A rental firm hires out handling equipment to glass and window plants for a few months at a time. Its customers must lift large flat sheets from stacks and lay them on tables, and two people now carry each one. The firm needs a column-mounted, air-balanced manipulator with a suction frame. One operator guides it by hand while it carries the weight.

Hirers change often and get little training. The machine will be knocked, parked at full reach and used on two shifts among glass dust. No wrong button may drop a hanging sheet, and a failed air supply must leave time to set it down. The halls offer plant air but no dependable electrical outlet. Each site bolts the machine to its own concrete floor, which is seldom level.

It is a middle-priced product, 150 a year. The maker is a fabricating and machining shop. It can't pay for casting patterns or dies at this volume, and its boring mill travels 2.2 m.

| Need | Target or limit |
|---|---|
| Payload | 80 kg |
| Smallest sheet, lying flat | 2.25 x 2.1 m |
| Working radius, at any height | 1.5 to 2.7 m, turning without end |
| Height of the sheet's top face | 0.1 to 1.35 m |
| Lifting speed | 0.3 m/s |
| Hand force, up or down | 100 N at most |
| Parked: side push held at the handle | 80 N |
| Holding force after any one vacuum fault | 2 x payload |
| Rise of the frame if a sheet is lost | 0.3 m at most |
| Plant air | 0.65 to 0.7 MPa, 1,200 l/min at most |
| Floor plate | within 600 x 600 mm |
| Clear height | 3.8 m |
| Mass | 600 kg at most |
| Life | 750,000 lifts, typically a quarter turn at 2.5 m |

The designer's answer:

**What the sheet does to the machine**

The payload weighs 785 N. Post, handle and frame will add about 72 kg, by estimate. At full reach the whole arm puts about 7 kN m on the column, and this moment turns round the column at every slew. With the forearm square to the arm, the load twists the arm by about 152 kg x 9.81 x 1.08 m = 1.6 kN m, before the forearm's own weight. These two cases size the structure.

**Reaching a band, not a circle**

One rigid arm that slews would serve a single radius. A jib with a rope balancer would serve the whole band, but a sheet picked up 50 mm off centre puts 785 N x 0.05 m = 39 N m on the hook, and a rope can't resist that. I use a lifting arm of 1,950 mm, a 160 mm wrist and a level forearm of 1,080 mm, with a rigid post under its end. The arm's two bosses are bored after welding, and their spacing stays within the mill's 2.2 m.

The arm is a parallelogram with its pivots 145 mm apart, so wrist, forearm and sheet stay level. It swings from 27° below level to 19° above. The post's axis then reaches 2.98 m at the bottom, 3.19 m with the arm level and 3.08 m at the top. The elbow folds by 148° each way, which brings the post in to 1.32 m or less.

**One pressure for the whole lift**

All the hanging weight, with a share of the arms, acts like about 2.48 kN at the wrist. A counterweight 1 m behind the pivot would need 2.48 x 1.95 / 1.0 = 4.8 kN, or 490 kg, which uses up most of the mass limit. An air cylinder pulls down on a 320 mm tail instead.

The pull is 2.48 x 1,950 / 320 = 15.1 kN. A 160 mm bore with a 40 mm rod has 18,850 mm² and would need 0.80 MPa, more than the plant gives. A 200 mm bore has 30,160 mm² and needs 0.50 MPa. At 0.6 MPa the cylinder gives 5.7 kN m on the tail, against 4.8 needed. Its standard 250 mm stroke gives 1,520 mm at the cups.

The load's lever shrinks as the arm leaves level, so the cylinder's must shrink alike. With the foot pin 335 mm behind the column's axis and the tail pin 8 mm over the arm's line, the cylinder's lever is 289 mm at the bottom, 320 at level and 301 at the top. Exact balance would ask for 285, 320 and 303.

**Column, arm and forearm**

The column is a 159 x 8 tube. Its section modulus is 136 cm³, so 7 kN m gives 51 MPa in the plain tube; a 6 mm wall would give 66. The 8 mm wall has 78 beside its 64 mm wide hand hole, before the notch's peak. The mast above turns with the load, so the moment doesn't circle round it, and it has the 6 mm wall. Four gussets spread the column's foot over a 500 mm plate. It has eight M16 anchors and eight jack screws for uneven floors.

The upper arm is 80 wide, 60 high and 8 thick. Where the tail plates end, 2.48 kN x 1.72 m over about 30 cm³ gives 140 MPa in S355. The lower link has a 4 mm wall. It shares the twist, so the conduit enters through two round 32 mm holes with welded doublers, because a long slot would open the section. The forearm is 80 x 80 x 4 and has round entries too.

**Three upright joints with no motors**

The slew spindle runs in two opposed 30216 tapered bearings. Their load lines meet the axis about 145 mm apart, so 7 kN m puts some 48 kN on each, against a static rating near 180 kN. Air passes up the hollow spindle through a rotary union, so the head turns without end. Elbow and post share one smaller unit with 30210 bearings: same housing, same spindle, fewer spares for the rental firm.

Each joint has a disc and one 100 mm air cylinder that presses a pad on it with 4,480 N at 0.6 MPa. At a friction of 0.4 that is 430 N m at the slew's 240 mm radius and 287 N m at the others' 160 mm. A push of 80 N at the grips, 4.41 m from the column's axis, needs 353 N m. A bushed guide takes the pad's drag, so the piston rod doesn't bend.

**Keeping hold of the glass**

Eight 100 mm cups sit on four crossbars under a spine of three rails, all slotted aluminium profile. They lie within 2.00 x 1.89 m. Sprung plungers with 60 mm of travel let every cup seat on a sagging sheet. Two ejectors serve four cups each. At -60 kPa, four cups with 96 mm lips hold 4 x 7,240 mm² x 0.06 = 1,740 N, or 2.2 times the payload.

The release button gets air only while the cylinder reads within 0.005 MPa of the empty balance, which is 25 N at the cups. A hanging sheet holds the pressure above that. If both circuits lose vacuum, a pulse opens a dump valve at the cylinder and lets its pressure fall to just over the empty balance. An 8 litre tank behind a check valve keeps vacuum and controls alive when the plant air fails, and a whistle warns the operator first.

**Made from plate, tube and bar**

At 150 a year, laser-cut plate, sawn tube and turned bosses, welded in jigs, need no dies. Welding moves bores, so bearing seats and pin bores are finished afterwards. The upper arm's tail bore lies 1,950 + 320 = 2,270 mm from its far boss, beyond the mill's travel, so it takes a second setting. Shims take up the width of each welded fork. Spindles and pivot pins are 42CrMo4 with ground seats. The valve cabinet is folded sheet. Cylinders, valves, bearings, cups and fittings are bought, the lift cylinder to ISO 15552, so a depot can replace them.

**Tubes across the joints**

One 25 mm conduit leaves the cabinet, runs inside the lower link and the forearm, and hangs in free loops at head, elbow and post. At the post it divides for the vacuum box and the handle's console. The lift hose is 16 mm and ends at a blocking valve; a hose-burst valve sits between that and the cylinder's block.

**Putting it up and keeping it going**

The column is anchored and levelled first. The slew unit comes built from the bench with mast and brake, is lowered on and bolted from below. Then follow fork, cylinder clevis, tank and cabinet, lower link, upper arm, wrist, cylinder, forearm, post, handle and frame. The foam pads are glued on last. Hatches in column and mast give access to the union and its tubes. Three lockable hand valves lower the arm, empty the tank and free the brakes without air.

**Check against the brief**

- Payload: met; 0.50 MPa needed, 0.6 available.
- Smallest sheet: met; the cups need 2.00 x 1.89 m of its 2.25 x 2.1.
- Radius: met; 1.32 to 2.98 m at the worst heights covers 1.5 to 2.7, with endless slew. At 1.5 m the frame's corners, 1.49 m from the post's axis, and the smallest sheet's, at 1.54, must be turned away from the column.
- Height: met; the lips go from floor level to 1.52 m, for 0.1 to 1.35.
- Speed: 12°/s gives 0.36 m/s at the lowest point; to be tested.
- Hand force: about 50 N from seal drag, 25 from geometry and 15 from the regulator; 90 N, to be tested. The 10 N left needs over 7 s to bring some 250 kg to 0.3 m/s, so a quicker start misses the limit; the handle must steer the pressure.
- Parking: not met yet; all three brakes hold the push at 0.6 MPa and a friction of 0.4, but only while their air holds.
- Vacuum fault: met, 2.2 times against 2, while the sound circuit holds -60 kPa.
- Wrong button: the release gets no air while a sheet of more than about 8 kg hangs (25 N of window and 50 N of seal drag); to be tested.
- Failed air supply: an estimated 45 s from the whistle to the loss of control, but only with the ejectors at rest; to be tested. From 0.58 to 0.55 MPa the tank gives 2.4 l of free air, 1.4 s of their 100 l/min, so they need their own tank.
- Lost sheet: estimated rise 0.25 m; to be tested.
- Air: 900 l/min allowed for lifting and 100 for the ejectors; to be tested.
- Floor plate: met, 500 mm square of 600.
- Clear height: met, about 3.45 m of 3.8 with the conduit's loop.
- Mass: estimated at 430 kg, perhaps 500 once all is weighed; to be tested.
- Life: estimated at 0.9 million lifts in the stated duty; to be tested, once the column's hand hole is worked out.
- Floor: jack screws level the plate; the anchors' pull in each site's concrete has to be worked out.
- Electricity: met; none is used.
- Dust and knocks: not shown; covers for brakes and plungers, and the blows on the stops, have to be worked out.
- Price: not costed; due before release.

The weak spots stay open. Half turns with 80 kg at full reach may cut the column's weld life to about 145,000 cycles, so on such hires the gussets' tips must be checked for cracks. If the firm, still to be asked, expects them, the column must be stronger. The lift has no brake or rod lock, so nothing stops a fly-up dead; if the test shows over 0.3 m, it needs one. The brakes are set by air and have no springs; a check valve keeps that air in, but a leak beyond it frees them. With the forearm square to the arm, the links twist by an estimated 0.8° under 80 kg, so the sheet hangs slightly tilted; unless the firm agrees to that, the links must be stiffer. Nothing keeps the frame off the column or the floor but the operator. With the cups at the floor, the wrist's cheeks end only 1.49 m up, at head height, and a slew brings them on sideways. So 50 mm of foam lies under and beside the wrist, and 30 mm beside the arm and round the link, up to where these hang 1.9 m high. Holes in the foam leave the pivot caps' screws in reach, 33 mm deep. The foam softens a blow but doesn't prevent one, and it hangs down to 1.44 m. Short gaps stay next to the wrist and where the conduit leaves the link, and the elbow's disc and the forearm, from about 1.75 m up, are bare. So are the post's disc, 1.70 m up, and the front edges of the wrist's cheeks, which slope from 1.49 m up to 1.70 m. All these need padding before release, and the floor a marked swing zone.

To be done next; the model that follows has neither yet, and both hold up its release:

1. Brakes: set by springs that still press with 4,480 N when the linings are worn, and freed by air, with a hand release on each instead of the third hand valve. They need larger pistons and get bulkier; springs, pistons and the room for them on their carriers have to be worked out.
2. Padded guard round column and filter regulator, within 0.3 m of the axis, so that a swung sheet doesn't meet steel. It leaves the shut-off valve in reach and comes off for the crack checks. Its outline has to be worked out together with the path of frame and sheet: in the pose drawn, with the post 1.40 m out, a crossbar's end is 0.26 m from the axis, and with the arm level a corner can strike the column itself, while the regulator reaches out to 0.16 m.

design.py (build123d, millimetres) builds the pieces and their assembly, and ends with product, the parts list, where each made piece names the folder of its shop programs. Its other words: bodies: what moves as one, the first standing still; joins: how the copies of a body hold; joints: a tree, each at 0 in the pose drawn; stops: copies that meet at the end of a range; loops: pins that close a linkage; springs: their two ends; cables: drawn only; order: each copy with the way it comes from, and how far; show: about six seconds of the product at work; stands: false if it is held, hung or bolted down; mounted: what a wall, door or bench holds; carries: the load of its use; yearly: how many are made in a year; spec: the ratings, loads, sizes and flows of such a product; drives: what moves each axis; tools: tool points with their payload; tolerances: datums, sizes and fits that matter, by piece. Part 1 of 5:

FILE: design.py
"""Column-mounted pneumatic balancing manipulator: slew, parallelogram lift, elbow, post swivel and an eight-cup suction frame."""

from math import acos, asin, atan2, cos, degrees, hypot, pi, radians, sin, sqrt

from build123d import *


# ---- Axes and pose
BASE_TURN = 22                      # base plate against the arm
COLUMN_TOP = 1500
PIVOT_Z, PIVOT_GAP = 2580, 145      # upper arm pivot; the lower one lies plumb under it
ARM_LENGTH, TAIL_LENGTH = 1950, 320
DROOP = 27                          # the arm at its lowest, with the piston rod right out
ELBOW_OFFSET, ELBOW_TURN = 160, -133
FOREARM_LENGTH = 1080
FRAME_TURN = -10
POST_DROP = 1732                    # face of the post's housing to the cup lips
PAYLOAD = 80

# ---- Screw sizes
CLEAR = {4: 4.5, 5: 5.5, 6: 6.6, 8: 9, 10: 11, 12: 13.5, 16: 17.5, 20: 21}
PITCH = {4: 0.7, 5: 0.8, 6: 1, 8: 1.25, 10: 1.5, 12: 1.75, 16: 2, 20: 2.5}
CAP_HEAD = {4: 7, 5: 8.5, 6: 10, 8: 13, 10: 16, 12: 18, 16: 24, 20: 30}
KEY = {4: 3, 5: 4, 6: 5, 8: 6, 10: 8, 12: 10, 16: 14, 20: 17}
FLATS = {10: 16, 12: 18, 16: 24, 20: 30, 36: 55}
NUT_HIGH = {10: 8.4, 12: 10.8, 16: 14.8}
WELD_NUT = {5: (10, 4, 0.7), 12: (19, 10, 1.4)}  # DIN 929: flats, height, and the centring collar's share of it
NUT_HOLE, COLLAR_PLAY = {5: 7, 12: 14.8}, 0.1    # DIN 929: the H11 hole that takes the collar
SINK = 2.24                         # ISO 10642 head against its thread
LEAD, EDGE = 1, 0.5                 # lead-in chamfers: turned pieces, bored plates
PRESS, SLIDE = 0.03, 0.02           # bearing seats: interference of n6 and N7; play of g6, where a ring has to slide
PLASTIC_PRESS = 0.09                # clips and plugs; their barbed ribs are left out
RELIEF = 4                          # groove at a thread's end
SLIP, PILOT_PLAY = 0.04, 0.15       # off a pilot's diameter, in a bored hole and in a milled one
WELD_PLAY, PLATE_PLAY = 0.3, 0.5    # round a tube in its welded ring; in a laser-cut hole

# ---- Base and column
BASE_SIDE, BASE_T, BASE_R, BASE_VENT = 500, 20, 25, 130
ANCHOR_RING, JACK_OFFSET = 215, 110
ANCHORS = [(x * ANCHOR_RING, y * ANCHOR_RING) for x in (-1, 0, 1) for y in (-1, 0, 1) if x or y]
JACKS = [p for a in (-ANCHOR_RING, ANCHOR_RING) for b in (-JACK_OFFSET, JACK_OFFSET) for p in ((a, b), (b, a))]
TUBE_D, COLUMN_WALL, MAST_WALL = 159, 8, 6  # the arm's moment turns round the column at every slew, so its wall is the thicker
GUSSET_LONG, GUSSET_HIGH, GUSSET_T, GUSSET_TOE, GUSSET_TIP, GUSSET_SNIPE = 170, 275, 10, 40, 10, (50, 75)
FLANGE_D, FLANGE_T, FLANGE_PCD, FLANGE_BOLTS = 280, 20, 235, 6
COLUMN_LENGTH = COLUMN_TOP - BASE_T - FLANGE_T / 2
FILTER_TURN, FILTER_Z, FILTER_SCREWS, FILTER_HOLE = 73, 1050, (-135, 95), 185
MAIN_TUBE, LIFT_TUBE, BRAKE_TUBE, SIGNAL_TUBE, CONDUIT_D, TRUNK_D = 12, 16, 6, 4, 20, 25
HOSE_HOLE, LIFT_HOLE, SIGNAL_HOLE, CONDUIT_HOLE, TRUNK_HOLE = 16, 22, 10, 28, 32
WALL_CURVE = 0.6                    # what a tube's curve adds to its grommet's groove
HAND_HOLE, HAND_HOLES_Z = (130, 64), (1360, 1810)  # in column and mast, for the union and its tubes
HATCH_LONG, HATCH_ARC, HATCH_T, HATCH_SCREWS = 176, 66, 2, 156

# ---- Main slew unit, heights from the column's top
SLEW_BEARING = (80, 140, 28.25, 26, 22)  # ISO 355 30216: bore, outside, width, cone, cup
SLEW_D, SLEW_HIGH, SLEW_SPIGOT, SLEW_PILOT = 168, 160, 5, 158
SLEW_SEATS, SLEW_WAIST = (27, 117), 126
SLEW_SEAL, SLEW_NUT, SLEW_WASHER = (95, 12), (105, 15, 2), (112, 1.8)
SLEW_KEYWAY, SLEW_END, SLEW_HEAD, SLEW_PCD, SLEW_SCREWS = (10, 36), -22, 140, 118, 8
AIR_BORE, AIR_PORT, AIR_PORT_DEEP, GREASE_RING_T, NIPPLE_Z = 18.5, 20, 16, 1, 62
COLLAR_D, COLLAR_T, COLLAR_PCD, COLLAR_SCREWS = 220, 11.5, 198, 6
COLLAR_SEAT, COLLAR_NOTCH = 164, 36  # the collar stops on a shoulder, and lets the column's bolts drop past
MAIN_DISC_D, MAIN_DISC_T = 530, 10
SLEW_PLATE_D, SLEW_PLATE_T, SLEW_PLATE_Z, MAST_PCD, MAST_BOLTS = 270, 20, 165, 230, 6
SHELF_Z = SLEW_PLATE_Z + SLEW_PLATE_T

# ---- Brakes: one compact cylinder, shoe and lining for all three
BRAKE_SIDE, BRAKE_HIGH, BRAKE_SCREWS, BRAKE_BORE, BRAKE_ROD = 114, 68, 94, 100, 32
BRAKE_LIFT, BRAKE_SEAT, BRAKE_PORTS, BRAKE_PORT = 5, 42, (18, 50), 16.7  # the seat is the cylinder's face, over the disc
SHOE_D, SHOE_PLAY, SHOE_T, LINING_T = 45, 0.1, 31, 5
GUIDE_D, GUIDE_BORE, GUIDE_LONG = 60, 50, 30  # the shoe slides in a bushed guide, which takes the drag off the rod
SHOE_THREAD, SHOE_STUD, SHOE_NECK, TOMMY_HOLE = (18, 1.5), 22, 15.5, 8
MAIN_BRAKE_R, BRACKET_ROOT, BRACKET_WIDE, BRACKET_T = 240, 88, 170, 12
SWIVEL_BRAKE_R, BRAKE_PLATE_WIDE, BRAKE_PLATE_ROOT, BRAKE_PLATE_T = 160, 124, 104, 15
BRAKE_RIB, BRAKE_RIB_TURN = (42, 40, 8), 22  # two radial ribs on each brake plate lead the cylinder's thrust into the hub, through 4 mm fillets
BRAKE_RIB_TOE, BRAKE_RIB_TIP, BRAKE_RIB_SNIPE = 5, 12, 7
MAIN_DISC_TOP = SLEW_PLATE_Z - BRAKE_SEAT
COLLAR_Z = MAIN_DISC_TOP - MAIN_DISC_T - COLLAR_T

# ---- Mast and head
SHELF_T, SHELF_REACH, SHELF_TIP = 25, 435, 160
SHELF_WINDOW = 105                  # lightens the shelf under the clevis foot
MAST_FOOT, MAST_TOP = COLUMN_TOP + SHELF_Z + SHELF_T, 2250
HEAD_PLATE_T, HEAD_PCD, HEAD_BOLTS, HEAD_DOWELS, DOWEL_D = 15, 245, 8, 115, 10
MAST_LENGTH, MAST_HOLE_Z = MAST_TOP - MAST_FOOT - 8, 1975
FORK_FOOT, FORK_GAP = MAST_TOP + HEAD_PLATE_T, 120
CHEEK_T, CHEEK_WIDE, CHEEK_OVER, CHEEK_CORNER = 10, 200, 145, 38
WEB_HIGH, WEB_X = 215, -76
HEAD_WINDOW = 100
TANK_D, TANK_HIGH, TANK_DOME, TANK_R, TANK_TURN, TANK_Z = 165, 450, 32, 195, -78, 1970
TANK_LUG, TANK_LUG_Z, TANK_SCREW_R, TANK_SCREW_GAP = (28, 60, 10), 140, 97, 30
TANK_INLET_TURN = 15
CABINET, CABINET_Z, CABINET_T = (400, 400, 170), 1970, 1.2
CABINET_RAIL, CABINET_SCREWS = (350, 40, 8), (160, 175)
COVER_LIP, COVER_PLAY, COVER_SCREWS = 25, 0.3, (120, 15)  # the lips are open at the corners, and spring over the walls
COVER_TOP = CABINET[2] + 2 * CABINET_T
VALVE_PLATE_SIDE, VALVE_PLATE_T, HOSE_LEVEL = 380, 8, 115

# ---- Lift cylinder, heights from its foot pin; tie-rod type, bore 200, stroke 250
CYL_X, CYL_Z, TAIL_LIFT = -335, 1765, 8
CYL_BORE, CYL_ROD, CYL_STROKE, CYL_SIDE, CYL_CAP, CYL_TIES, PISTON_T = 200, 40, 250, 220, 50, 175, 80
CYL_WH, ROD_THREAD = 95, 72         # ISO 15552: from the cap to the rod's shoulder when it is in, and the rod's M36x2 thread
CYL_PLATE_Z, CYL_PLATE_T, CYL_BOSS, CYL_PORT = 36, 12, (75, 60), 26
CYL_SPIGOT, CYL_RECESS = (75, 6), 6.5  # ISO 15552: B and VA of the rear cap's centring spigot, and the depth of its recess in the plate
CYL_FOOT = CYL_PLATE_Z + CYL_PLATE_T
CYL_TOP = CYL_FOOT + 2 * CYL_CAP + CYL_STROKE + PISTON_T
CYL_WAY, PORT_BEND, PORT_PIPE = 18, (28, 28), 130  # a G3/4 elbow and a pipe lead from the rod-side port to a block behind the cylinder
PORT_BLOCK, PORT_BRANCH = (40, 135), 85  # side and length; from its inlet to the hose's branch
PORT_TAPS = {"sense": (60, 0.8), "bleed": (85, 1.5)}  # place and orifice of its two 4 mm ports
DUMP_VALVE, DUMP_RELIEF = (46, 70), (40, 60)  # across and long
PORT_THREAD, PORT_DEEP, PORT_BORE = 21, 12, 13  # G1/2 valves in the hose's branch
BURST_LONG, BLOCKER_D, BLOCKER_LONG, BLOCKER_PILOT = 45, 46, 60, 17
LUG_T, LUG_R, LUG_ROOT, LUG_GAP, LUG_PLAY = 15, 32, (110, 90), 62, 0.5
FOOT_LUG_GAP = LUG_GAP - 2 * (LUG_T + LUG_PLAY)
FOOT_SIDE, FOOT_T, FOOT_SCREWS = 130, 12, 100
FOOT_PIN, FOOT_PIN_HEAD, FOOT_CLIP, BUSH_D = 25, (40, 5), (23.9, 1.2), 28  # DIN 471 groove
TAIL_PIN, TAIL_PIN_HEAD, TAIL_CLIP = 35, (65, 6), (33, 1.5)                 # DIN 471 groove
PIN_END, PIN_SHIM, PIN_PLAY, EYE_PLAY = 5, 3, 0.3, 0.4  # DIN 988 shims under each circlip, 0.5 to 4 mm as the welded fork measures
EYE_D, EYE_WIDE, EYE_RING, EYE_LONG, EYE_THREAD = 80, 43, 28, 125, 56  # ISO 8139 rod eye, M36x2
SPACER_D, SPACER_BORE = 44, TAIL_PIN + 0.5
TAIL_R, TAIL_ANGLE = hypot(TAIL_LENGTH, TAIL_LIFT), radians(DROOP) + atan2(TAIL_LIFT, TAIL_LENGTH)
TAIL_X, TAIL_Z = -TAIL_R * cos(TAIL_ANGLE), PIVOT_Z + TAIL_R * sin(TAIL_ANGLE)
CYL_SPAN, CYL_LEAN = hypot(TAIL_X - CYL_X, TAIL_Z - CYL_Z), degrees(atan2(TAIL_X - CYL_X, TAIL_Z - CYL_Z))

# ---- Arms and their four pivots
ARM_HIGH, ARM_WIDE, ARM_WALL, LINK_WALL, ARM_R, LINK_R = 60, 80, 8, 4, 12, 7
VENT, VENT_AT = 6, 1750             # weld vent
TAIL_T, TAIL_HIGH, TAIL_AHEAD, TAIL_HUB = 12, 90, 230, (70, 124)
PIVOT_BEARING = (40, 80, 23)        # ISO 15 4208, double row
BOSS_D, BOSS_LONG, BOSS_WAIST, SLEEVE_D, SLEEVE_BORE = 100, 114, 72, 48, 41
CAP_D, CAP_T, CAP_PCD, CAP_SCREWS = 80, 8, 64, 4
CAP_SPIGOT, CAP_NOSE, CAP_BORE, CAP_FLOOR, END_PLAY = 48, 0.4, 32, 1.5, 0.1  # the spigot's face has the 4208's abutment of 47
CAP_SHIM = 1                        # 0.1 to 1.5 as the welded fork measures, so that the caps clamp the inner rings
LINK_ENTRY = 275                    # the link shares the arm's twist, so its conduit passes round holes and no slots
LINK_ENTRIES = (LINK_ENTRY, ARM_LENGTH - LINK_ENTRY)
DOUBLER, LINK_GROMMET = (100, 44, 6), 28  # an oval plate, welded all round, makes up for the wall at each hole
CONDUIT_BEND, CONDUIT_SLANT = 3 * TRUNK_D, 10  # inside link and forearm, and through their walls
ARM_PAD, LINK_PAD, LINK_PAD_GAP = (1445, 1785), (1120, 1840), 120  # foam where arm and link come down to head height; the gap lets the conduit out
PAD_T, PAD_HIGH = 30, 45            # the conduit's loop passes over the arm's pads

# ---- Wrist, heights from its upper pivot
WRIST_TOP, WRIST_BACK, WRIST_NOSE = 42, 60, 300
WRIST_OUTLINE = [(-WRIST_BACK, WRIST_TOP), (-WRIST_BACK, -PIVOT_GAP - 60), (55, -PIVOT_GAP - 60), (125, -82), (WRIST_NOSE, 5), (WRIST_NOSE, WRIST_TOP)]
WRIST_PLATE_T, WRIST_PLATE_WIDE, WRIST_PLATE_FROM = 12, 160, 75
DISC_SCREWS = [(x * 72, y * 45) for x in (-1, 1) for y in (-1, 1)]
WRIST_PAD_T, WRIST_PAD_TOP, WRIST_PAD_HOLE, LID_PAD_D = 50, 30, 84, 92  # foam; its holes leave the caps' screws in reach
(SOLE_FROM, SOLE_Z), (SOLE_TO, _) = WRIST_OUTLINE[1:3]

# ---- Elbow and post swivels: one unit for both, heights from the housing's face
SWIVEL_BEARING = (50, 90, 21.75, 20, 17)  # ISO 355 30210
SWIVEL_D, SWIVEL_LONG = 120, 120
SWIVEL_SEATS, SWIVEL_WAIST = (-73.25, -30.75), 80
SWIVEL_SEAL, SWIVEL_NUT, SWIVEL_WASHER = (62, 8), (70, 11, 1.5), (74, 1.25)
SWIVEL_KEYWAY, SWIVEL_END, SWIVEL_BORE = (6, 22), -111, 25
SWIVEL_HEAD, SWIVEL_HEAD_Z, SWIVEL_PILOT, SWIVEL_PCD, SWIVEL_SCREWS = 96, (2, 20), (50, 15), 76, 6
LID_T, LID_PCD, LID_SCREWS, LID_TAP = 3, 107, 3, 12
DISC_D, DISC_T, ELBOW_DISC_BORE = 380, 10, 142
PEG_D, PEG_SPIGOT, BUFFER_D = 30, (25, 17), 50  # each stop goes through its disc, is welded all round underneath, and wears a buffer
ELBOW_PEG, POST_PEG = (260, 36), (165, 42)      # radius and height
ELBOW_PEG_TURN, PEG_EAR = 162.5, 60             # the elbow's two stand on ears, either side of the upper arm
FOREARM_WIDE, FOREARM_HIGH, FOREARM_WALL, FOREARM_R, FOREARM_Z = 80, 80, 4, 8, 56
FOREARM_ENTRIES = (330, 860)        # each sideways force at the frame twists the forearm through the post, so its conduit passes round holes
WELD_LAND = 8                       # over and under the forearm, for its 6 mm fillets
HUB_FOOT, HUB_TOP = FOREARM_Z - FOREARM_HIGH / 2 - WELD_LAND, FOREARM_Z + FOREARM_HIGH / 2 + WELD_LAND
HUB_FLOOR, HUB_BORE, HUB_SKIRT = 16, 96, 98

# ---- Suction frame, heights from the cup lips
BAR_SIDE, BAR_LONG, BAR_TOP, BAR_Y = 30, 2280, 170, (-940, -345, 345, 940)
RAIL_SIDE, RAIL_LONG, CENTRE_RAIL_LONG = 50, 1920, 2020
BAR_SLOT, RAIL_SLOT = (2.2, 16.5, 9), (4.3, 20, 12.5)  # slot 8: lip, width inside, depth
SLOT_OPEN, PROFILE_R, PROFILE_CORE, END_CAP_T, RAIL_TAP = 8.2, 3, 6.8, 4, 20
BAR_VOID, RAIL_VOID = (3.4, 1.7), (12, 1.5)  # hollow corners: size and skin
RAIL_WEB, RAIL_HUB, VOID_R = 1.5, 12, 1.2    # the rails are of the light series, with four cells round the core hole
SPINE_TOP = BAR_TOP + RAIL_SIDE
TIE_PLATE, TIE_Y, TIE_SCREWS = (150, 140, 10), (-865, -590, 590, 865), 90
ANGLE_LEG, ANGLE_T, ANGLE_HOLE = 50, 6, 32
CUP_X, CUP_SIDES, CUP_OUT, CUP_D = (880, 880, 950, 660), (1, -1, 1, -1), 43, 100
CUP_BRACKET_WIDE, CUP_BRACKET_T, CUP_BRACKET_DROP, CUP_BRACKET_OUT, CUP_BRACKET_BACK, CUP_SCREWS = 50, 3, 36, 66, 13, 30
CUP_TRAVEL, CUP_PORT, CUP_WAY, STEM_D, STEM_HUB, BUSH_LONG, BUSH_HEX = 60, (34, 58), 36, 10, 44, 38, 10
SPRING_D, SPRING_WIRE = 18, 0.9     # the plunger's spring
CLIP_X = 450

# ---- Post and handle, heights from the cup lips
POST_SIDE, POST_WALL, POST_R = 80, 3, 6
POST_FLANGE_D, POST_FLANGE_T, POST_PCD, POST_BOLTS = 185, 12, 150, 4
POST_FOOT, POST_FOOT_SCREWS, POST_VENT = (160, 220, 10), (2 * RAIL_SIDE, 160), 30
POST_RIB, RIB_TOE, FOOT_WASHER = (60, 35, 6), 6, (21, 8.4, 4)
POST_DOWEL, POST_DOWEL_AT = (8, 20), (53, 53)
POST_DISC_TOP = POST_DROP - SWIVEL_HEAD_Z[1]
POST_FROM, POST_TO = SPINE_TOP + POST_FOOT[2], POST_DISC_TOP - DISC_T - POST_FLANGE_T
CLAMP, CLAMP_SCREWS, CLAMP_Z = (116, 60, 10), (94, 32), (295, 680)
HANDLE_D, HANDLE_WALL, HANDLE_FROM, HANDLE_TO = 26.9, 2.6, POST_SIDE / 2 + CLAMP[2], 1070
CONSOLE_X, CONSOLE_Z, CONSOLE, CONSOLE_T, CONSOLE_LIP = 1050, 421, (115, 200, 220), 3, 25
CONSOLE_PLATE_T, CONSOLE_RIM, CONSOLE_COVER_T, CONSOLE_SCREWS = 6, 5, 2, 174
GRIP_AT, GRIP_EAR, GRIP_HOLE, HANDLE_LUG = (172, 83), 22, 20, (50, 55, 10)
BUTTON_X, BUTTON_Y, BUTTON_HOLE, STOP_BUTTON_Z, CONNECTOR_Z, CONNECTOR_HOLE = 72, (-57, -19, 19, 57), 22.5, 120, 90, 32.5
LOWER_RAIL_END = CONSOLE_Z - CONSOLE_PLATE_T - (CLAMP_Z[1] - CONSOLE_Z - CONSOLE[2] - CONSOLE_PLATE_T)
LOWER_RAIL_SLOPE = degrees(atan2(LOWER_RAIL_END - CLAMP_Z[0], HANDLE_TO - HANDLE_FROM))
LOWER_RAIL_LONG = hypot(LOWER_RAIL_END - CLAMP_Z[0], HANDLE_TO - HANDLE_FROM)
BOX, BOX_Z, BOX_WALL, BOX_LID, BOX_LID_SCREWS = (320, 250, 170), 450, 3, 25, (294, 224)
BOX_PAD, BOX_SCREWS, BOX_PLATE, BOX_PLATE_NOTCH = (56, 190, 15), (30, 160), (306, 232), 17
GAUGE_D, GAUGE_DEEP, GAUGES_Y = 50, 28, {"load_gauge": 62, "gauge_a": 0, "gauge_b": -62}  # in the lid, facing the operator
BOX_SEAM, BOX_BREATHER = (15, 2, 1), (-80, 138, 8)  # groove round the back: height, width and depth; hole in the near wall
BOX_KNOB, BOX_OUTLETS, BOX_VENT = (-10, 57), [(-100, 104), (-100, 130)], (60, 80, 20)
JUNCTION, JUNCTION_WALL, JUNCTION_AT, JUNCTION_PAD = (80, 100, 36), 2.5, (20, 1150), (30, 130, 8)
POST_TIES = {800: [(0, 52), (52, -25)], 610: [(-30, 64)]}  # height, and where the conduits pass

# ---- Valves: length, width and height, and each push-in port's place and tube
TRUNK_SIGNALS = ("ready", "run", "free", "light", "load", "setting", "vacuum_a", "vacuum_b", "bare")
BOX_SIGNALS = ("setting", "vacuum_a", "vacuum_b", "bare", "air", "grip", "release")
CONSOLE_SIGNALS = ("grip", "air", "load", "run", "free", "light", "release", "ready")


def signals(first, pitch, *names):
    return {name: (first + k * pitch, SIGNAL_TUBE) for k, name in enumerate(names)}


LOGIC = (44, 22, 26, signals(-14, 14, "a", "out", "b"))
SENSOR = (56, 26, 30, signals(-18, 18, "sense", "in", "out"))
VALVES = {
    "Air manifold": (150, 30, 30, {"in": (60, MAIN_TUBE), "booster": (34, MAIN_TUBE), "trunk": (8, 8), "brakes": (-16, BRAKE_TUBE), **signals(-58, 20, "monitor", "empty")}),
    "Cabinet connector": (172, 36, 36, {**signals(-76, 12, *TRUNK_SIGNALS), "brakes_off": (37, BRAKE_TUBE), "brakes_on": (54, BRAKE_TUBE), "supply": (74, 8)}),
    "Pressure regulator": (76, 50, 35, signals(-28, 56, "out", "in")),
    "Booster": (100, 60, 45, {"pilot": (-36, SIGNAL_TUBE), "in": (0, MAIN_TUBE), "out": (30, LIFT_TUBE)}),
    "Creep valve": (90, 40, 35, {"pilot": (-36, SIGNAL_TUBE), "in": (-12, LIFT_TUBE), "out": (18, LIFT_TUBE)}),
    "Selector valve": (70, 26, 30, signals(-27, 18, "pilot", "off", "on", "out")),
    "Differential valve": (70, 26, 30, signals(-27, 18, "reference", "sense", "in", "out")),
    "Sensing valve": SENSOR, "Supply sensor": SENSOR, "Vacuum sensor": SENSOR,
    "Loss sensor": (44, 22, 26, signals(-14, 14, "sense", "in", "out")),
    "Pulse valve": (44, 22, 30, signals(-12, 24, "in", "out")),
    "AND element": LOGIC, "OR element": LOGIC, "NOT element": LOGIC,
    "Whistle": (26, 22, 40, signals(0, 0, "in")),
    "Brake check valve": (50, 22, 22, {"in": (-15, BRAKE_TUBE), "out": (15, BRAKE_TUBE)}),
    "Brake valve": (110, 30, 30, {"pilot": (-45, SIGNAL_TUBE), "in": (-29, BRAKE_TUBE), "off": (-13, BRAKE_TUBE), "on": (3, BRAKE_TUBE), "slew_off": (22, 8), "slew_on": (44, 8)}),
    "Box connector": (112, 36, 36, {**signals(-48, 12, *BOX_SIGNALS), "supply": (44, 8)}),
    "Box manifold": (80, 22, 22, {"a": (-31, 8), "b": (-14, 8), **signals(2, 13, "air", "setting"), "in": (31, 8)}),
    "Ejector": (100, 26, 40, {**signals(-44, 12, "grip", "release"), "cups": (-16, 8), "reservoir": (2, 8), "in": (20, 8), "gauge": (38, SIGNAL_TUBE)}),
    "Vacuum reservoir": (95, 95, 100, {"in": (0, 8)}),
}
EAR, EAR_T, STUB, Y_HIGH, Y_GAP, RESERVOIR_NECK = 6, 5, 14, 22, 10, 1.5
CABINET_VALVES = {
    "manifold": ("Air manifold", 80, 135), "trunk": ("Cabinet connector", -86, 135),
    "empty": ("Pressure regulator", -130, 60), "booster": ("Booster", -36, 60), "pulse": ("Pulse valve", 45, 60), "creep": ("Creep valve", 120, 60),
    "balance": ("Selector valve", -148, -15), "taken": ("Differential valve", -72, -15), "light": ("Differential valve", 4, -15), "idle": ("NOT element", 68, -15), "float": ("Selector valve", 132, -15),
    "both": ("AND element", -160, -70), "either": ("OR element", -105, -70), "latch": ("Selector valve", -35, -70), "loaded": ("AND element", 40, -70), "warning": ("NOT element", 102, -70), "whistle": ("Whistle", 160, -70),
    "plant": ("Supply sensor", -155, -130), "monitor": ("Sensing valve", -92, -130), "check": ("Brake check valve", -30, -130), "brakes": ("Brake valve", 80, -130), "alarm": ("OR element", 162, -130),
}
BOX_VALVES = {
    "box": ("Box connector", 80, -75), "feed": ("Box manifold", 112, -25), "ejector_a": ("Ejector", -85, -35), "ejector_b": ("Ejector", -85, -88),
    "sensor_a": ("Vacuum sensor", -5, 45), "sensor_b": ("Vacuum sensor", -5, -8), "loss_a": ("Loss sensor", 0, -58), "loss_b": ("Loss sensor", 47, -22),
    "reservoir_a": ("Vacuum reservoir", -100, 53), "reservoir_b": ("Vacuum reservoir", 85, 53),
}
VENT_KNOBS, VENT_KNOB_LEVEL = {"lower_vent": 80, "tank_vent": 120, "brake_vent": 160}, 122  # hand valves in the cabinet's wall, on the arm's side
SOCKET_LEVEL = VALVE_PLATE_T + VALVES["Cabinet connector"][2] / 2
SIGNAL_WAYS = {"run": (0, 20), "sense": (0, 110), "bleed": (0, 130), "dump": (0, 90), "plant": (180, 20)}
# Holes in the cabinet's walls: wall (its outward direction), place along it, height over the back, diameter
CABINET_WAYS = {
    "supply": (90, -140, HOSE_LEVEL, HOSE_HOLE), "slew_off": (0, -110, HOSE_LEVEL, HOSE_HOLE), "slew_on": (0, -140, HOSE_LEVEL, HOSE_HOLE), "lift": (0, CABINET_VALVES["creep"][2], HOSE_LEVEL, LIFT_HOLE),
    "trunk": (180, -CABINET_VALVES["trunk"][2], CABINET_T + SOCKET_LEVEL, TRUNK_HOLE), **{label: (wall, along, HOSE_LEVEL, SIGNAL_HOLE) for label, (wall, along) in SIGNAL_WAYS.items()},
}
CABINET_HOLES = [*CABINET_WAYS.values(), *[(180, along, VENT_KNOB_LEVEL, BUTTON_HOLE) for along in VENT_KNOBS.values()],
                 *[(270, along, 60, 10) for along in (100, 125, 150)]]  # the last three let exhaust air and the whistle's sound out
CABINET_PILOTS = [(a, s * COVER_SCREWS[0], COVER_TOP - COVER_SCREWS[1], 3.2) for a in (0, 180) for s in (-1, 1)]
COVER_SIDE = CABINET[0] + 2 * (CABINET_T + COVER_PLAY)
COVER_HOLES = [(a, s * COVER_SCREWS[0], COVER_SCREWS[1], CLEAR[4]) for a in (0, 180) for s in (-1, 1)]

UP, DOWN = (Align.CENTER, Align.CENTER, Align.MIN), (Align.CENTER, Align.CENTER, Align.MAX)


# ==== Sketches and patterns that several pieces share

def ring_of(pcd, count, start=0):
    return [(pcd / 2 * cos(radians(start + k * 360 / count)), pcd / 2 * sin(radians(start + k * 360 / count))) for k in range(count)]


def corners(wide, long):
    return [(x * wide / 2, y * long / 2) for x in (-1, 1) for y in (-1, 1)]


def ears(valves):
    """The two fixing screws of each valve on its plate."""
    return [(x, y + s * (VALVES[name][1] / 2 + EAR)) for name, x, y in valves for s in (-1, 1)]


def half_section(*steps):
    """Half section of a round piece from its corners (diameter, z), each with its chamfer if it has one."""
    points = []
    for k, (d, z, *cut) in enumerate(steps):
        here = Vector(d / 2, z)
        beside = [Vector(s[0] / 2, s[1]) for s in (steps[k - 1], steps[(k + 1) % len(steps)])]
        points += [here + (p - here).normalized() * cut[0] for p in beside] if cut else [here]
    with BuildSketch(Plane.XZ) as section:
        Polygon(*[(p.X, p.Y) for p in points], align=None)
    return section.sketch


def round_plate(d, bore=0):
    with BuildSketch() as plate:
        Circle(d / 2)
        if bore:
            Circle(bore / 2, mode=Mode.SUBTRACT)
    return plate.sketch


def hollow_section(wide, high, wall, r, plane=Plane.XY):
    with BuildSketch(plane) as section:
        RectangleRounded(wide, high, r)
        RectangleRounded(wide - 2 * wall, high - 2 * wall, r - wall, mode=Mode.SUBTRACT)
    return section.sketch


def hexagon(flats, z=0):
    with BuildSketch(Plane.XY.offset(z)) as section:
        RegularPolygon(flats / 2, 6, major_radius=False)
    return section.sketch


def lug_outline(root, high):
    """A lug about its pin at the origin, with its root `high` below."""
    slant = atan2(high, root / 2) + asin(LUG_R / hypot(high, root / 2))
    x, y = LUG_R * sin(slant), LUG_R * cos(slant)
    with BuildSketch() as outline:
        with BuildLine():
            Polyline((-x, y), (-root / 2, -high), (root / 2, -high), (x, y))
            ThreePointArc((x, y), (0, LUG_R), (-x, y))
        make_face()
    return outline.sketch


def bent_strip(points, t, plane=Plane.XY):
    """Section of a sheet bent square along its middle line, with an inside radius of one thickness."""
    with BuildSketch(plane) as section:
        with BuildLine():
            middle = FilletPolyline(*points, radius=1.5 * t)
        trace(middle.edges(), line_width=t)
    return section.sketch


def slotted_profile(side, slot, void):
    """Aluminium profile with a slot 8 in each face, a core hole and four corner voids."""
    (lip, wide, deep), (size, skin) = slot, void
    top, floor = side / 2, side / 2 - deep
    half = [(SLOT_OPEN / 2, top + 1), (SLOT_OPEN / 2, top - lip), (wide / 2, top - lip), (wide / 2, min(floor + 5, top - lip - 2.5) if side < 40 else floor + 3), (wide / 2 - 4.3, floor)]
    with BuildSketch() as section:
        RectangleRounded(side, side, PROFILE_R)
        with PolarLocations(0, 4):
            Polygon(*half[::-1], *[(-x, y) for x, y in half], align=None, mode=Mode.SUBTRACT)
        fillet([v for v in section.vertices() if min(abs(v.X), abs(v.Y)) < wide / 2 + 0.1], 0.5)
        Circle(PROFILE_CORE / 2, mode=Mode.SUBTRACT)
        with Locations(*corners(side - size - 2 * skin, side - size - 2 * skin)):
            RectangleRounded(size, size, VOID_R, mode=Mode.SUBTRACT)
    return section.sketch


def tray(side, deep, t, wall_holes, back_holes=()):
    """A square tray folded from one sheet, with open corners."""
    flat = side - 4 * t
    with BuildPart() as folded:
        Box(flat, flat, t, align=UP)
        for turn in (0, 90, 180, 270):
            plane = Plane.XZ.rotated((0, 0, turn))
            extrude(bent_strip([(0, t / 2), (side / 2 - t / 2, t / 2), (side / 2 - t / 2, deep)], t, plane), flat / 2, both=True)
        for turn, along, z, d in wall_holes:
            with Locations(Rot(0, 0, turn) * Pos(side / 2, along, z) * Rot(0, 90, 0)):
                Hole(d / 2, 2 * t)
        for x, y, d in back_holes:
            with Locations((x, y, t)):
                Hole(d / 2, t)
    return folded.part


def coped_tube(wide, high, wall, r, span, round_d):
    """Tube along X between two round pieces that stand along Z, `span` apart."""
    with BuildPart() as tube:
        extrude(hollow_section(wide, high, wall, r, Plane.YZ), span)
        with Locations((0, 0), (span, 0)):
            Cylinder(round_d / 2, high, mode=Mode.SUBTRACT)
    return tube.part


# ==== Base and column

def make_base_plate():
    with BuildPart() as plate:
        with BuildSketch():
            RectangleRounded(BASE_SIDE, BASE_SIDE, BASE_R)
        extrude(amount=BASE_T)
        Hole(BASE_VENT / 2)  # drains the column
        with Locations(*ANCHORS):
            Hole(CLEAR[16] / 2)
        with Locations(*JACKS):
            Hole(20 / 2)
    return plate.part


def make_gusset():
    with BuildPart() as gusset:
        with BuildSketch():
            Polygon((GUSSET_SNIPE[0], 0), (GUSSET_LONG, 0), (GUSSET_LONG, GUSSET_TOE), (GUSSET_TIP, GUSSET_HIGH), (0, GUSSET_HIGH), (0, GUSSET_SNIPE[1]), align=None)
        extrude(amount=GUSSET_T)
    return gusset.part


def upright_tube(long, wall, hand_hole, hose_hole, screws):
    """Column or mast, with all its holes toward +X."""
    with BuildPart() as tube:
        extrude(round_plate(TUBE_D, TUBE_D - 2 * wall), long)
        with BuildSketch(Plane.YZ):
            with Locations((0, hand_hole)):
                SlotOverall(*HAND_HOLE, rotation=90)
        extrude(amount=TUBE_D, mode=Mode.SUBTRACT)
        for z, d in [(hose_hole, HOSE_HOLE), *((z, 6) for z in screws)]:
            with Locations(Pos(TUBE_D / 2, 0, z) * Rot(0, 90, 0)):
                Hole(d / 2, 2 * wall)
    return tube.part


HATCH_HOLES = (-HATCH_SCREWS / 2, HATCH_SCREWS / 2)
COLUMN_HOLES = (HAND_HOLES_Z[0] - BASE_T, FILTER_Z + FILTER_HOLE - BASE_T, [*[FILTER_Z + z - BASE_T for z in FILTER_SCREWS], *[HAND_HOLES_Z[0] + z - BASE_T for z in HATCH_HOLES]])
MAST_TUBE_HOLES = (HAND_HOLES_Z[1] - MAST_FOOT, MAST_HOLE_Z - MAST_FOOT, [HAND_HOLES_Z[1] + z - MAST_FOOT for z in HATCH_HOLES])


def make_column():
    return upright_tube(COLUMN_LENGTH, COLUMN_WALL, *COLUMN_HOLES)


def make_hatch():
    """Rolled to the tube, about Z."""
    with BuildPart() as hatch:
        with BuildSketch(Plane.XZ.rotated((0, 0, -HATCH_ARC / 2))):
            with Locations((TUBE_D / 2, 0)):
                Rectangle(HATCH_T, HATCH_LONG, align=(Align.MIN, Align.CENTER))
        revolve(axis=Axis.Z, revolution_arc=HATCH_ARC)
        with Locations(*[Pos(TUBE_D / 2 + HATCH_T, 0, z) * Rot(0, 90, 0) for z in HATCH_HOLES]):
            Hole(CLEAR[6] / 2, 2 * HATCH_T)
    return hatch.part


def bolted_ring(d, bore, t, places, hole):
    with BuildPart() as ring:
        extrude(round_plate(d, bore), t)
        with Locations(*places):
            Hole(hole / 2)
    return ring.part


FLANGE_HOLES = ring_of(FLANGE_PCD, FLANGE_BOLTS, 30)
COLLAR_HOLES = ring_of(COLLAR_PCD, COLLAR_SCREWS)
MAST_HOLES = ring_of(MAST_PCD, MAST_BOLTS, 30)
SLEW_HOLES = ring_of(SLEW_PCD, SLEW_SCREWS, 22.5)
HEAD_HOLES = ring_of(HEAD_PCD, HEAD_BOLTS, 22.5)
DOWEL_HOLES = [(0, -HEAD_DOWELS), (0, HEAD_DOWELS)]
CAP_HOLES = ring_of(CAP_PCD, CAP_SCREWS, 45)
SWIVEL_HOLES = ring_of(SWIVEL_PCD, SWIVEL_SCREWS, 30)
LID_HOLES = ring_of(LID_PCD, LID_SCREWS, 60)
POST_HOLES = ring_of(POST_PCD, POST_BOLTS)
BRAKE_HOLES = corners(BRAKE_SCREWS, BRAKE_SCREWS)


def make_column_flange():
    return bolted_ring(FLANGE_D, TUBE_D + WELD_PLAY, FLANGE_T, FLANGE_HOLES, CLEAR[16])


# ==== Main slew unit

def make_slew_housing():
    seat, (low, high) = SLEW_BEARING[1] - PRESS, SLEW_SEATS
    with BuildPart() as housing:
        revolve(half_section((seat, -SLEW_SPIGOT, LEAD), (SLEW_PILOT, -SLEW_SPIGOT, LEAD), (SLEW_PILOT, 0), (SLEW_D, 0, LEAD), (SLEW_D, COLLAR_Z), (COLLAR_SEAT, COLLAR_Z),
                             (COLLAR_SEAT, SLEW_HIGH, LEAD), (seat, SLEW_HIGH, LEAD), (seat, high), (SLEW_WAIST, high), (SLEW_WAIST, low), (seat, low)), Axis.Z)
        with Locations(Pos(SLEW_D / 2, 0, NIPPLE_Z) * Rot(0, 90, 0)):  # grease way
            Hole(8 / 2, (SLEW_D - SLEW_WAIST) / 2 + 2)
    return housing.part


def make_housing_flange():
    return bolted_ring(FLANGE_D, SLEW_D + WELD_PLAY, FLANGE_T, FLANGE_HOLES, CLEAR[16])


def make_disc_collar():
    with BuildPart() as collar:
        with BuildSketch():
            add(round_plate(COLLAR_D, COLLAR_SEAT + WELD_PLAY))
            with Locations(*FLANGE_HOLES):
                Circle(COLLAR_NOTCH / 2, mode=Mode.SUBTRACT)
        extrude(amount=COLLAR_T)
        with Locations(*COLLAR_HOLES):
            Hole(8 / 2)
    return collar.part


def make_main_disc():
    with BuildPart() as disc:
        extrude(round_plate(MAIN_DISC_D, COLLAR_SEAT + PLATE_PLAY), MAIN_DISC_T)
        with Locations(*[(x, y, MAIN_DISC_T) for x, y in COLLAR_HOLES]):
            CounterSinkHole(CLEAR[8] / 2, SINK * 8 / 2, counter_sink_angle=90)
    return disc.part


def spindle_seats(bearing, cones):
    """Diameter, start and end of the seat on which the locknut slides one cone, and of the other cone's tight seat."""
    step = cones[1] - bearing[3]
    return [(bearing[0] - SLIDE, cones[0] + RELIEF, step), (bearing[0] + PRESS, step, cones[1])]


def spindle_shank(bearing, pitch, end, cones):
    """Corners of a spindle's locknut thread, of its relief, which lies under the bearing, and of both seats."""
    d, root = bearing[0], bearing[0] - 1.5 * pitch
    return [(d, end, pitch), (d, cones[0]), (root, cones[0]), (root, cones[0] + RELIEF), *[(seat, z) for seat, *ends in spindle_seats(bearing, cones) for z in ends]]


def keyway(size, end, to):
    """Outline of the slot for a tab washer, on its floor."""
    with BuildSketch(Plane.YZ.offset(size[1])) as slot:
        with Locations((0, end)):
            SlotCenterToCenter(2 * (to - end), size[0], rotation=90)
    return slot.sketch


SLEW_CONES = (SLEW_SEATS[0] - SLEW_BEARING[2], SLEW_SEATS[1] + SLEW_BEARING[2])
SWIVEL_CONES = (SWIVEL_SEATS[0] - SWIVEL_BEARING[2], SWIVEL_SEATS[1] + SWIVEL_BEARING[2])


def make_slew_spindle():
    neck, head, top = SLEW_SEAL[0] - SLIP, SLEW_HEAD - PILOT_PLAY, SHELF_Z + SHELF_T
    with BuildPart() as spindle:
        revolve(half_section((AIR_BORE, SLEW_END), *spindle_shank(SLEW_BEARING, SLEW_NUT[2], SLEW_END, SLEW_CONES), (neck, SLEW_CONES[1], LEAD), (neck, SHELF_Z),
                             (head, SHELF_Z, EDGE), (head, top, LEAD), (AIR_BORE, top)), Axis.Z)
        with Locations(Pos(0, 0, top), Pos(0, 0, SLEW_END) * Rot(180, 0, 0)):
            Hole(AIR_PORT / 2, AIR_PORT_DEEP)
        with Locations(*[(x, y, top) for x, y in SLEW_HOLES]):
            Hole(CLEAR[12] / 2, SHELF_T)
        extrude(keyway(SLEW_KEYWAY, SLEW_END, SLEW_CONES[0]), 10, mode=Mode.SUBTRACT)
    return spindle.part


def bore_edges(part, d):
    return [e for e in part.edges().filter_by(GeomType.CIRCLE) if abs(2 * e.radius - d) < 0.01 and e.is_closed]


def make_slew_plate():
    with BuildPart() as plate:
        extrude(round_plate(SLEW_PLATE_D, SLEW_SEAL[0]), SLEW_PLATE_T)
        chamfer(bore_edges(plate, SLEW_SEAL[0]), EDGE)
        with Locations(*MAST_HOLES):
            Hole(CLEAR[16] / 2)
        with Locations(*SLEW_HOLES):
            Hole(12 / 2)
    return plate.part


# ==== Brakes

def brake_carrier(root_r, root_wide, wide, t, centre, bolts=()):
    """Plate that carries a brake cylinder `centre` from the axis, and fits round a housing."""
    tip, half = centre + BRAKE_PLATE_WIDE / 2, BRAKE_PLATE_WIDE / 2
    root = sqrt(root_r ** 2 - (root_wide / 2) ** 2)
    knee = centre - half if wide == BRAKE_PLATE_WIDE else root_r + 30
    side = [(root, root_wide / 2), (knee, wide / 2), (tip, half)] if wide == BRAKE_PLATE_WIDE else [(root, root_wide / 2), (root_r - 10, wide / 2), (knee, wide / 2), (centre - half, half), (tip, half)]
    with BuildPart() as plate:
        with BuildSketch() as outline:
            Polygon(*[(x, -y) for x, y in side], *side[::-1], align=None)
            fillet(outline.vertices().group_by(Axis.X)[-1], 10)
            Circle(root_r, mode=Mode.SUBTRACT)
        extrude(amount=t)
        with Locations((centre, 0)):
            Hole((GUIDE_D + WELD_PLAY) / 2)
            with Locations(*BRAKE_HOLES):
                Hole(CLEAR[10] / 2)
        for place in bolts:
            with Locations(place):
                Hole(CLEAR[16] / 2)
    return plate.part


BRACKET_HOLES = [MAST_HOLES[0], MAST_HOLES[-1]]


def make_brake_bracket():
    return brake_carrier(BRACKET_ROOT, BRACKET_WIDE - 40, BRACKET_WIDE, BRACKET_T, MAIN_BRAKE_R, BRACKET_HOLES)


def make_brake_plate():
    return brake_carrier(SWIVEL_D / 2, BRAKE_PLATE_ROOT, BRAKE_PLATE_WIDE, BRAKE_PLATE_T, SWIVEL_BRAKE_R)


def make_brake_rib():
    long, high, t = BRAKE_RIB
    with BuildPart() as rib:
        with BuildSketch():
            Polygon((BRAKE_RIB_SNIPE, 0), (long, 0), (long, BRAKE_RIB_TOE), (BRAKE_RIB_TIP, high), (0, high), (0, BRAKE_RIB_SNIPE), align=None)
        extrude(amount=t)
    return rib.part


def make_brake_shoe():
    d, (stud, pitch) = SHOE_D - SHOE_PLAY, SHOE_THREAD
    with BuildPart() as shoe:
        revolve(half_section((0, 0), (d, 0, EDGE), (d, SHOE_T, EDGE), (SHOE_NECK, SHOE_T), (SHOE_NECK, SHOE_T + RELIEF),
                             (stud, SHOE_T + RELIEF), (stud, SHOE_T + SHOE_STUD, pitch), (0, SHOE_T + SHOE_STUD)), Axis.Z)
        with Locations(Pos(0, 0, SHOE_T / 2) * Rot(90, 0, 0)):  # for the bar that tightens it
            Hole(TOMMY_HOLE / 2)
    return shoe.part


def make_shoe_guide():
    return sleeve(GUIDE_D, GUIDE_BORE, GUIDE_LONG)


# ==== Mast and head

FOOT_HOLES = corners(FOOT_SCREWS, FOOT_SCREWS)


def make_shelf():
    r, half = SLEW_PLATE_D / 2, SHELF_TIP / 2
    with BuildPart() as shelf:
        with BuildSketch() as outline:
            with BuildLine():
                Polyline((0, r), (-r, r), (-SHELF_REACH, half), (-SHELF_REACH, -half), (-r, -r), (0, -r))
                ThreePointArc((0, -r), (r, 0), (0, r))
            make_face()
            fillet(outline.vertices().group_by(Axis.X)[0], 15)
        extrude(amount=SHELF_T)
        Hole(SLEW_HEAD / 2)  # centres the mast on the spindle's head
        chamfer(min(bore_edges(shelf, SLEW_HEAD), key=lambda edge: edge.center().Z), LEAD)
        with Locations(*MAST_HOLES):
            Hole(CLEAR[16] / 2)
        with Locations(*[(CYL_X + x, y) for x, y in FOOT_HOLES]):
            Hole(12 / 2)
        with Locations((CYL_X, 0)):
            Hole(SHELF_WINDOW / 2)
    return shelf.part


def make_mast():
    return upright_tube(MAST_LENGTH, MAST_WALL, *MAST_TUBE_HOLES)


def dowelled_ring(bore):
    with BuildPart() as ring:
        extrude(round_plate(FLANGE_D, bore), HEAD_PLATE_T)
        with Locations(*HEAD_HOLES):
            Hole(CLEAR[12] / 2)
        with Locations(*DOWEL_HOLES):
            Hole(DOWEL_D / 2)
    return ring.part


def make_mast_flange():
    return dowelled_ring(TUBE_D + WELD_PLAY)


def make_head_plate():
    return dowelled_ring(HEAD_WINDOW)


PIVOTS_Y = (0, -PIVOT_GAP)
CHEEK_TAPS = [(x, y + z) for z in PIVOTS_Y for x, y in CAP_HOLES]


def cheek(outline):
    """A cheek about its upper pivot, bored for the caps' spigots and tapped for their screws."""
    with BuildPart() as plate:
        extrude(outline, CHEEK_T)
        with Locations(*[(0, y) for y in PIVOTS_Y]):
            Hole(CAP_SPIGOT / 2)
        chamfer(bore_edges(plate, CAP_SPIGOT), EDGE)
        with Locations(*CHEEK_TAPS):
            Hole(8 / 2)
    return plate.part


def make_head_cheek():
    with BuildSketch() as outline:
        with Locations((0, CHEEK_OVER)):
            Rectangle(CHEEK_WIDE, CHEEK_OVER + PIVOT_Z - FORK_FOOT, align=(Align.CENTER, Align.MAX))
        chamfer(outline.vertices().group_by(Axis.Y)[-1], CHEEK_CORNER)
        fillet(outline.vertices().filter_by_position(Axis.Y, 0, CHEEK_OVER + 1), 15)
    return cheek(outline.sketch)


def flat_bar(size, places=(), hole=0, r=0):
    with BuildPart() as bar:
        with BuildSketch():
            RectangleRounded(*size[:2], r) if r else Rectangle(*size[:2])
        extrude(amount=size[2])
        for place in places:
            with Locations(place):
                Hole(hole / 2)
    return bar.part


def make_head_web():
    return flat_bar((FORK_GAP, WEB_HIGH, CHEEK_T))


TANK_LUG_HOLES = [(TANK_SCREW_R - TUBE_D / 2 - TANK_LUG[0] / 2, s * TANK_SCREW_GAP / 2) for s in (-1, 1)]
RAIL_HOLES = [(s * CABINET_SCREWS[0], 0) for s in (-1, 1)]
CABINET_FIXINGS = corners(2 * CABINET_SCREWS[0], 2 * CABINET_SCREWS[1])


def make_tank_lug():
    return flat_bar(TANK_LUG, TANK_LUG_HOLES, 8)


def make_cabinet_rail():
    return flat_bar(CABINET_RAIL, RAIL_HOLES, CLEAR[8], 3)


def make_cabinet():
    return tray(CABINET[0], CABINET[2], CABINET_T, CABINET_HOLES + CABINET_PILOTS, [(x, y, CLEAR[8]) for x, y in CABINET_FIXINGS])


def make_cabinet_cover():
    return tray(COVER_SIDE, COVER_LIP, CABINET_T, COVER_HOLES)


def valve_plate(outline, valves, fixings, hole):
    with BuildPart() as plate:
        extrude(outline, VALVE_PLATE_T)
        with Locations(*ears(valves.values())):
            Hole(5 / 2)
        with Locations(*fixings):
            Hole(hole / 2)
    return plate.part


def make_valve_plate():
    with BuildSketch() as outline:
        RectangleRounded(VALVE_PLATE_SIDE, VALVE_PLATE_SIDE, 5)
    return valve_plate(outline.sketch, CABINET_VALVES, CABINET_FIXINGS, 8)


# ==== Cylinder mounts

CYL_HOLES = corners(CYL_TIES, CYL_TIES)


def make_clevis_foot():
    return flat_bar((FOOT_SIDE, FOOT_SIDE, FOOT_T), FOOT_HOLES, CLEAR[12], 8)

def make_cylinder_plate():
    with BuildPart() as plate:
        add(flat_bar((CYL_SIDE, CYL_SIDE, CYL_PLATE_T), CYL_HOLES, CLEAR[16], 8))
        with Locations((0, 0, CYL_PLATE_T)):  # centres the cylinder, whose cap then lies flat on the plate
            Hole(CYL_SPIGOT[0] / 2, CYL_RECESS)
        chamfer(max(bore_edges(plate, CYL_SPIGOT[0]), key=lambda edge: edge.center().Z), EDGE)
    return plate.part


def lug(root, high, bore):
    with BuildPart() as plate:
        extrude(lug_outline(root, high), LUG_T)
        Hole(bore / 2)
        chamfer(bore_edges(plate, bore), EDGE)
    return plate.part


def make_foot_lug():
    return lug(LUG_ROOT[0], CYL_Z - MAST_FOOT - FOOT_T, BUSH_D)


def make_cylinder_lug():
    return lug(LUG_ROOT[1], CYL_PLATE_Z, FOOT_PIN)


FOOT_FORK, TAIL_FORK = LUG_GAP + 2 * LUG_T, ARM_WIDE + 2 * TAIL_T
FOOT_GRIP, TAIL_GRIP = FOOT_FORK + PIN_SHIM + PIN_PLAY, TAIL_FORK + PIN_SHIM + PIN_PLAY


def headed_pin(d, head, grip, clip):
    """Pin from under its head along +Z, with a circlip groove beyond `grip`."""
    d, far = d - SLIP, grip + clip[1] + 0.1
    with BuildPart() as pin:
        revolve(half_section((0, -head[1]), (head[0], -head[1], LEAD), (head[0], 0), (d, 0), (d, grip), (clip[0], grip), (clip[0], far), (d, far), (d, far + PIN_END, LEAD), (0, far + PIN_END)), Axis.Z)
    return pin.part


def make_foot_pin():
    return headed_pin(FOOT_PIN, FOOT_PIN_HEAD, FOOT_GRIP, FOOT_CLIP)


def make_tail_pin():
    return headed_pin(TAIL_PIN, TAIL_PIN_HEAD, TAIL_GRIP, TAIL_CLIP)


def sleeve(d, bore, long):
    with BuildPart() as tube:
        revolve(half_section((bore, 0, EDGE), (d, 0, EDGE), (d, long, EDGE), (bore, long, EDGE)), Axis.Z)
    return tube.part


SPACER_LONG = (ARM_WIDE - EYE_WIDE) / 2 - EYE_PLAY


def make_eye_spacer():
    return sleeve(SPACER_D, SPACER_BORE, SPACER_LONG)


# ==== Arms and pivots

def make_upper_arm():
    with BuildPart() as arm:
        add(coped_tube(ARM_HIGH, ARM_WIDE, ARM_WALL, ARM_R, ARM_LENGTH, BOSS_D))
        with Locations(Pos(VENT_AT, -ARM_HIGH / 2) * Rot(90, 0, 0)):
            Hole(VENT / 2, ARM_WALL + 1)
    return arm.part


def make_lower_link():
    with BuildPart() as link:
        add(coped_tube(ARM_HIGH, ARM_WIDE, LINK_WALL, LINK_R, ARM_LENGTH, BOSS_D))
        with Locations(*[(x, 0, ARM_WIDE / 2) for x in LINK_ENTRIES]):  # the conduit runs inside
            Hole(TRUNK_HOLE / 2, LINK_WALL)
    return link.part


def make_link_doubler():
    with BuildPart() as doubler:
        with BuildSketch():
            SlotOverall(*DOUBLER[:2])
        extrude(amount=DOUBLER[2])
        Hole(TRUNK_HOLE / 2)
    return doubler.part


def make_tail_plate():
    (long, high), rise = TAIL_HUB, (TAIL_HUB[1] - TAIL_HIGH) / 2
    hub = [(long / 2 + rise, TAIL_HIGH / 2), (long / 2, high / 2), (-long / 2, high / 2), (-long / 2 - rise, TAIL_HIGH / 2)]
    with BuildPart() as plate:
        with BuildSketch() as outline:
            with Locations(((TAIL_AHEAD - TAIL_LENGTH) / 2, 0)):
                Rectangle(TAIL_AHEAD + TAIL_LENGTH, TAIL_HIGH)
            with Locations((-TAIL_LENGTH, 0)):
                Circle(TAIL_HIGH / 2)
            Polygon(*hub, *[(-x, -y) for x, y in hub], align=None)  # widened round the boss
            fillet(outline.vertices().filter_by_position(Axis.X, -BOSS_D, BOSS_D), 12)
            fillet(outline.vertices().group_by(Axis.X)[-1], 3)
        extrude(amount=TAIL_T)
        Hole((BOSS_D + WELD_PLAY) / 2)
        with Locations((-TAIL_LENGTH, TAIL_LIFT)):
            Hole(TAIL_PIN / 2)
        chamfer(bore_edges(plate, TAIL_PIN), EDGE)
    return plate.part


BOSS_END, BOSS_SHOULDER = BOSS_LONG / 2, BOSS_LONG / 2 - PIVOT_BEARING[2]
FORK_OUT = FORK_GAP / 2 + CHEEK_T
CAP_SEAT = FORK_OUT + CAP_SHIM


def make_pivot_boss():
    seat = PIVOT_BEARING[1] - PRESS
    with BuildPart() as boss:
        revolve(half_section((seat, -BOSS_END, LEAD), (BOSS_D, -BOSS_END, LEAD), (BOSS_D, BOSS_END, LEAD), (seat, BOSS_END, LEAD),
                             (seat, BOSS_SHOULDER), (BOSS_WAIST, BOSS_SHOULDER), (BOSS_WAIST, -BOSS_SHOULDER), (seat, -BOSS_SHOULDER)), Axis.Z)
    return boss.part


def make_bearing_sleeve():
    return sleeve(SLEEVE_D, SLEEVE_BORE, 2 * BOSS_SHOULDER)


def make_pivot_pin():
    d, end, shoulder, tip = PIVOT_BEARING[0] - SLIDE, CAP_BORE - SLIP, BOSS_END - END_PLAY, CAP_SEAT
    with BuildPart() as pin:
        revolve(half_section((0, -tip), (end, -tip, LEAD), (end, -shoulder), (d, -shoulder, LEAD), (d, shoulder, LEAD), (end, shoulder), (end, tip, LEAD), (0, tip)), Axis.Z)
    return pin.part


def make_pivot_cap():
    spigot, reach = CAP_SPIGOT - SLIP, BOSS_END - CAP_SEAT
    with BuildPart() as cap:
        revolve(half_section((CAP_BORE, reach, EDGE), (spigot, reach, CAP_NOSE), (spigot, 0), (CAP_D, 0), (CAP_D, CAP_T, LEAD), (0, CAP_T), (0, CAP_FLOOR), (CAP_BORE, CAP_FLOOR)), Axis.Z)
        with Locations(*[(x, y, CAP_T) for x, y in CAP_HOLES]):
            Hole(CLEAR[8] / 2, CAP_T)
    return cap.part


def make_cap_shim():
    return bolted_ring(CAP_D, CAP_SPIGOT + PLATE_PLAY, CAP_SHIM, CAP_HOLES, CLEAR[8])


def make_arm_pad():
    return flat_bar((ARM_PAD[1] - ARM_PAD[0], PAD_HIGH, PAD_T))
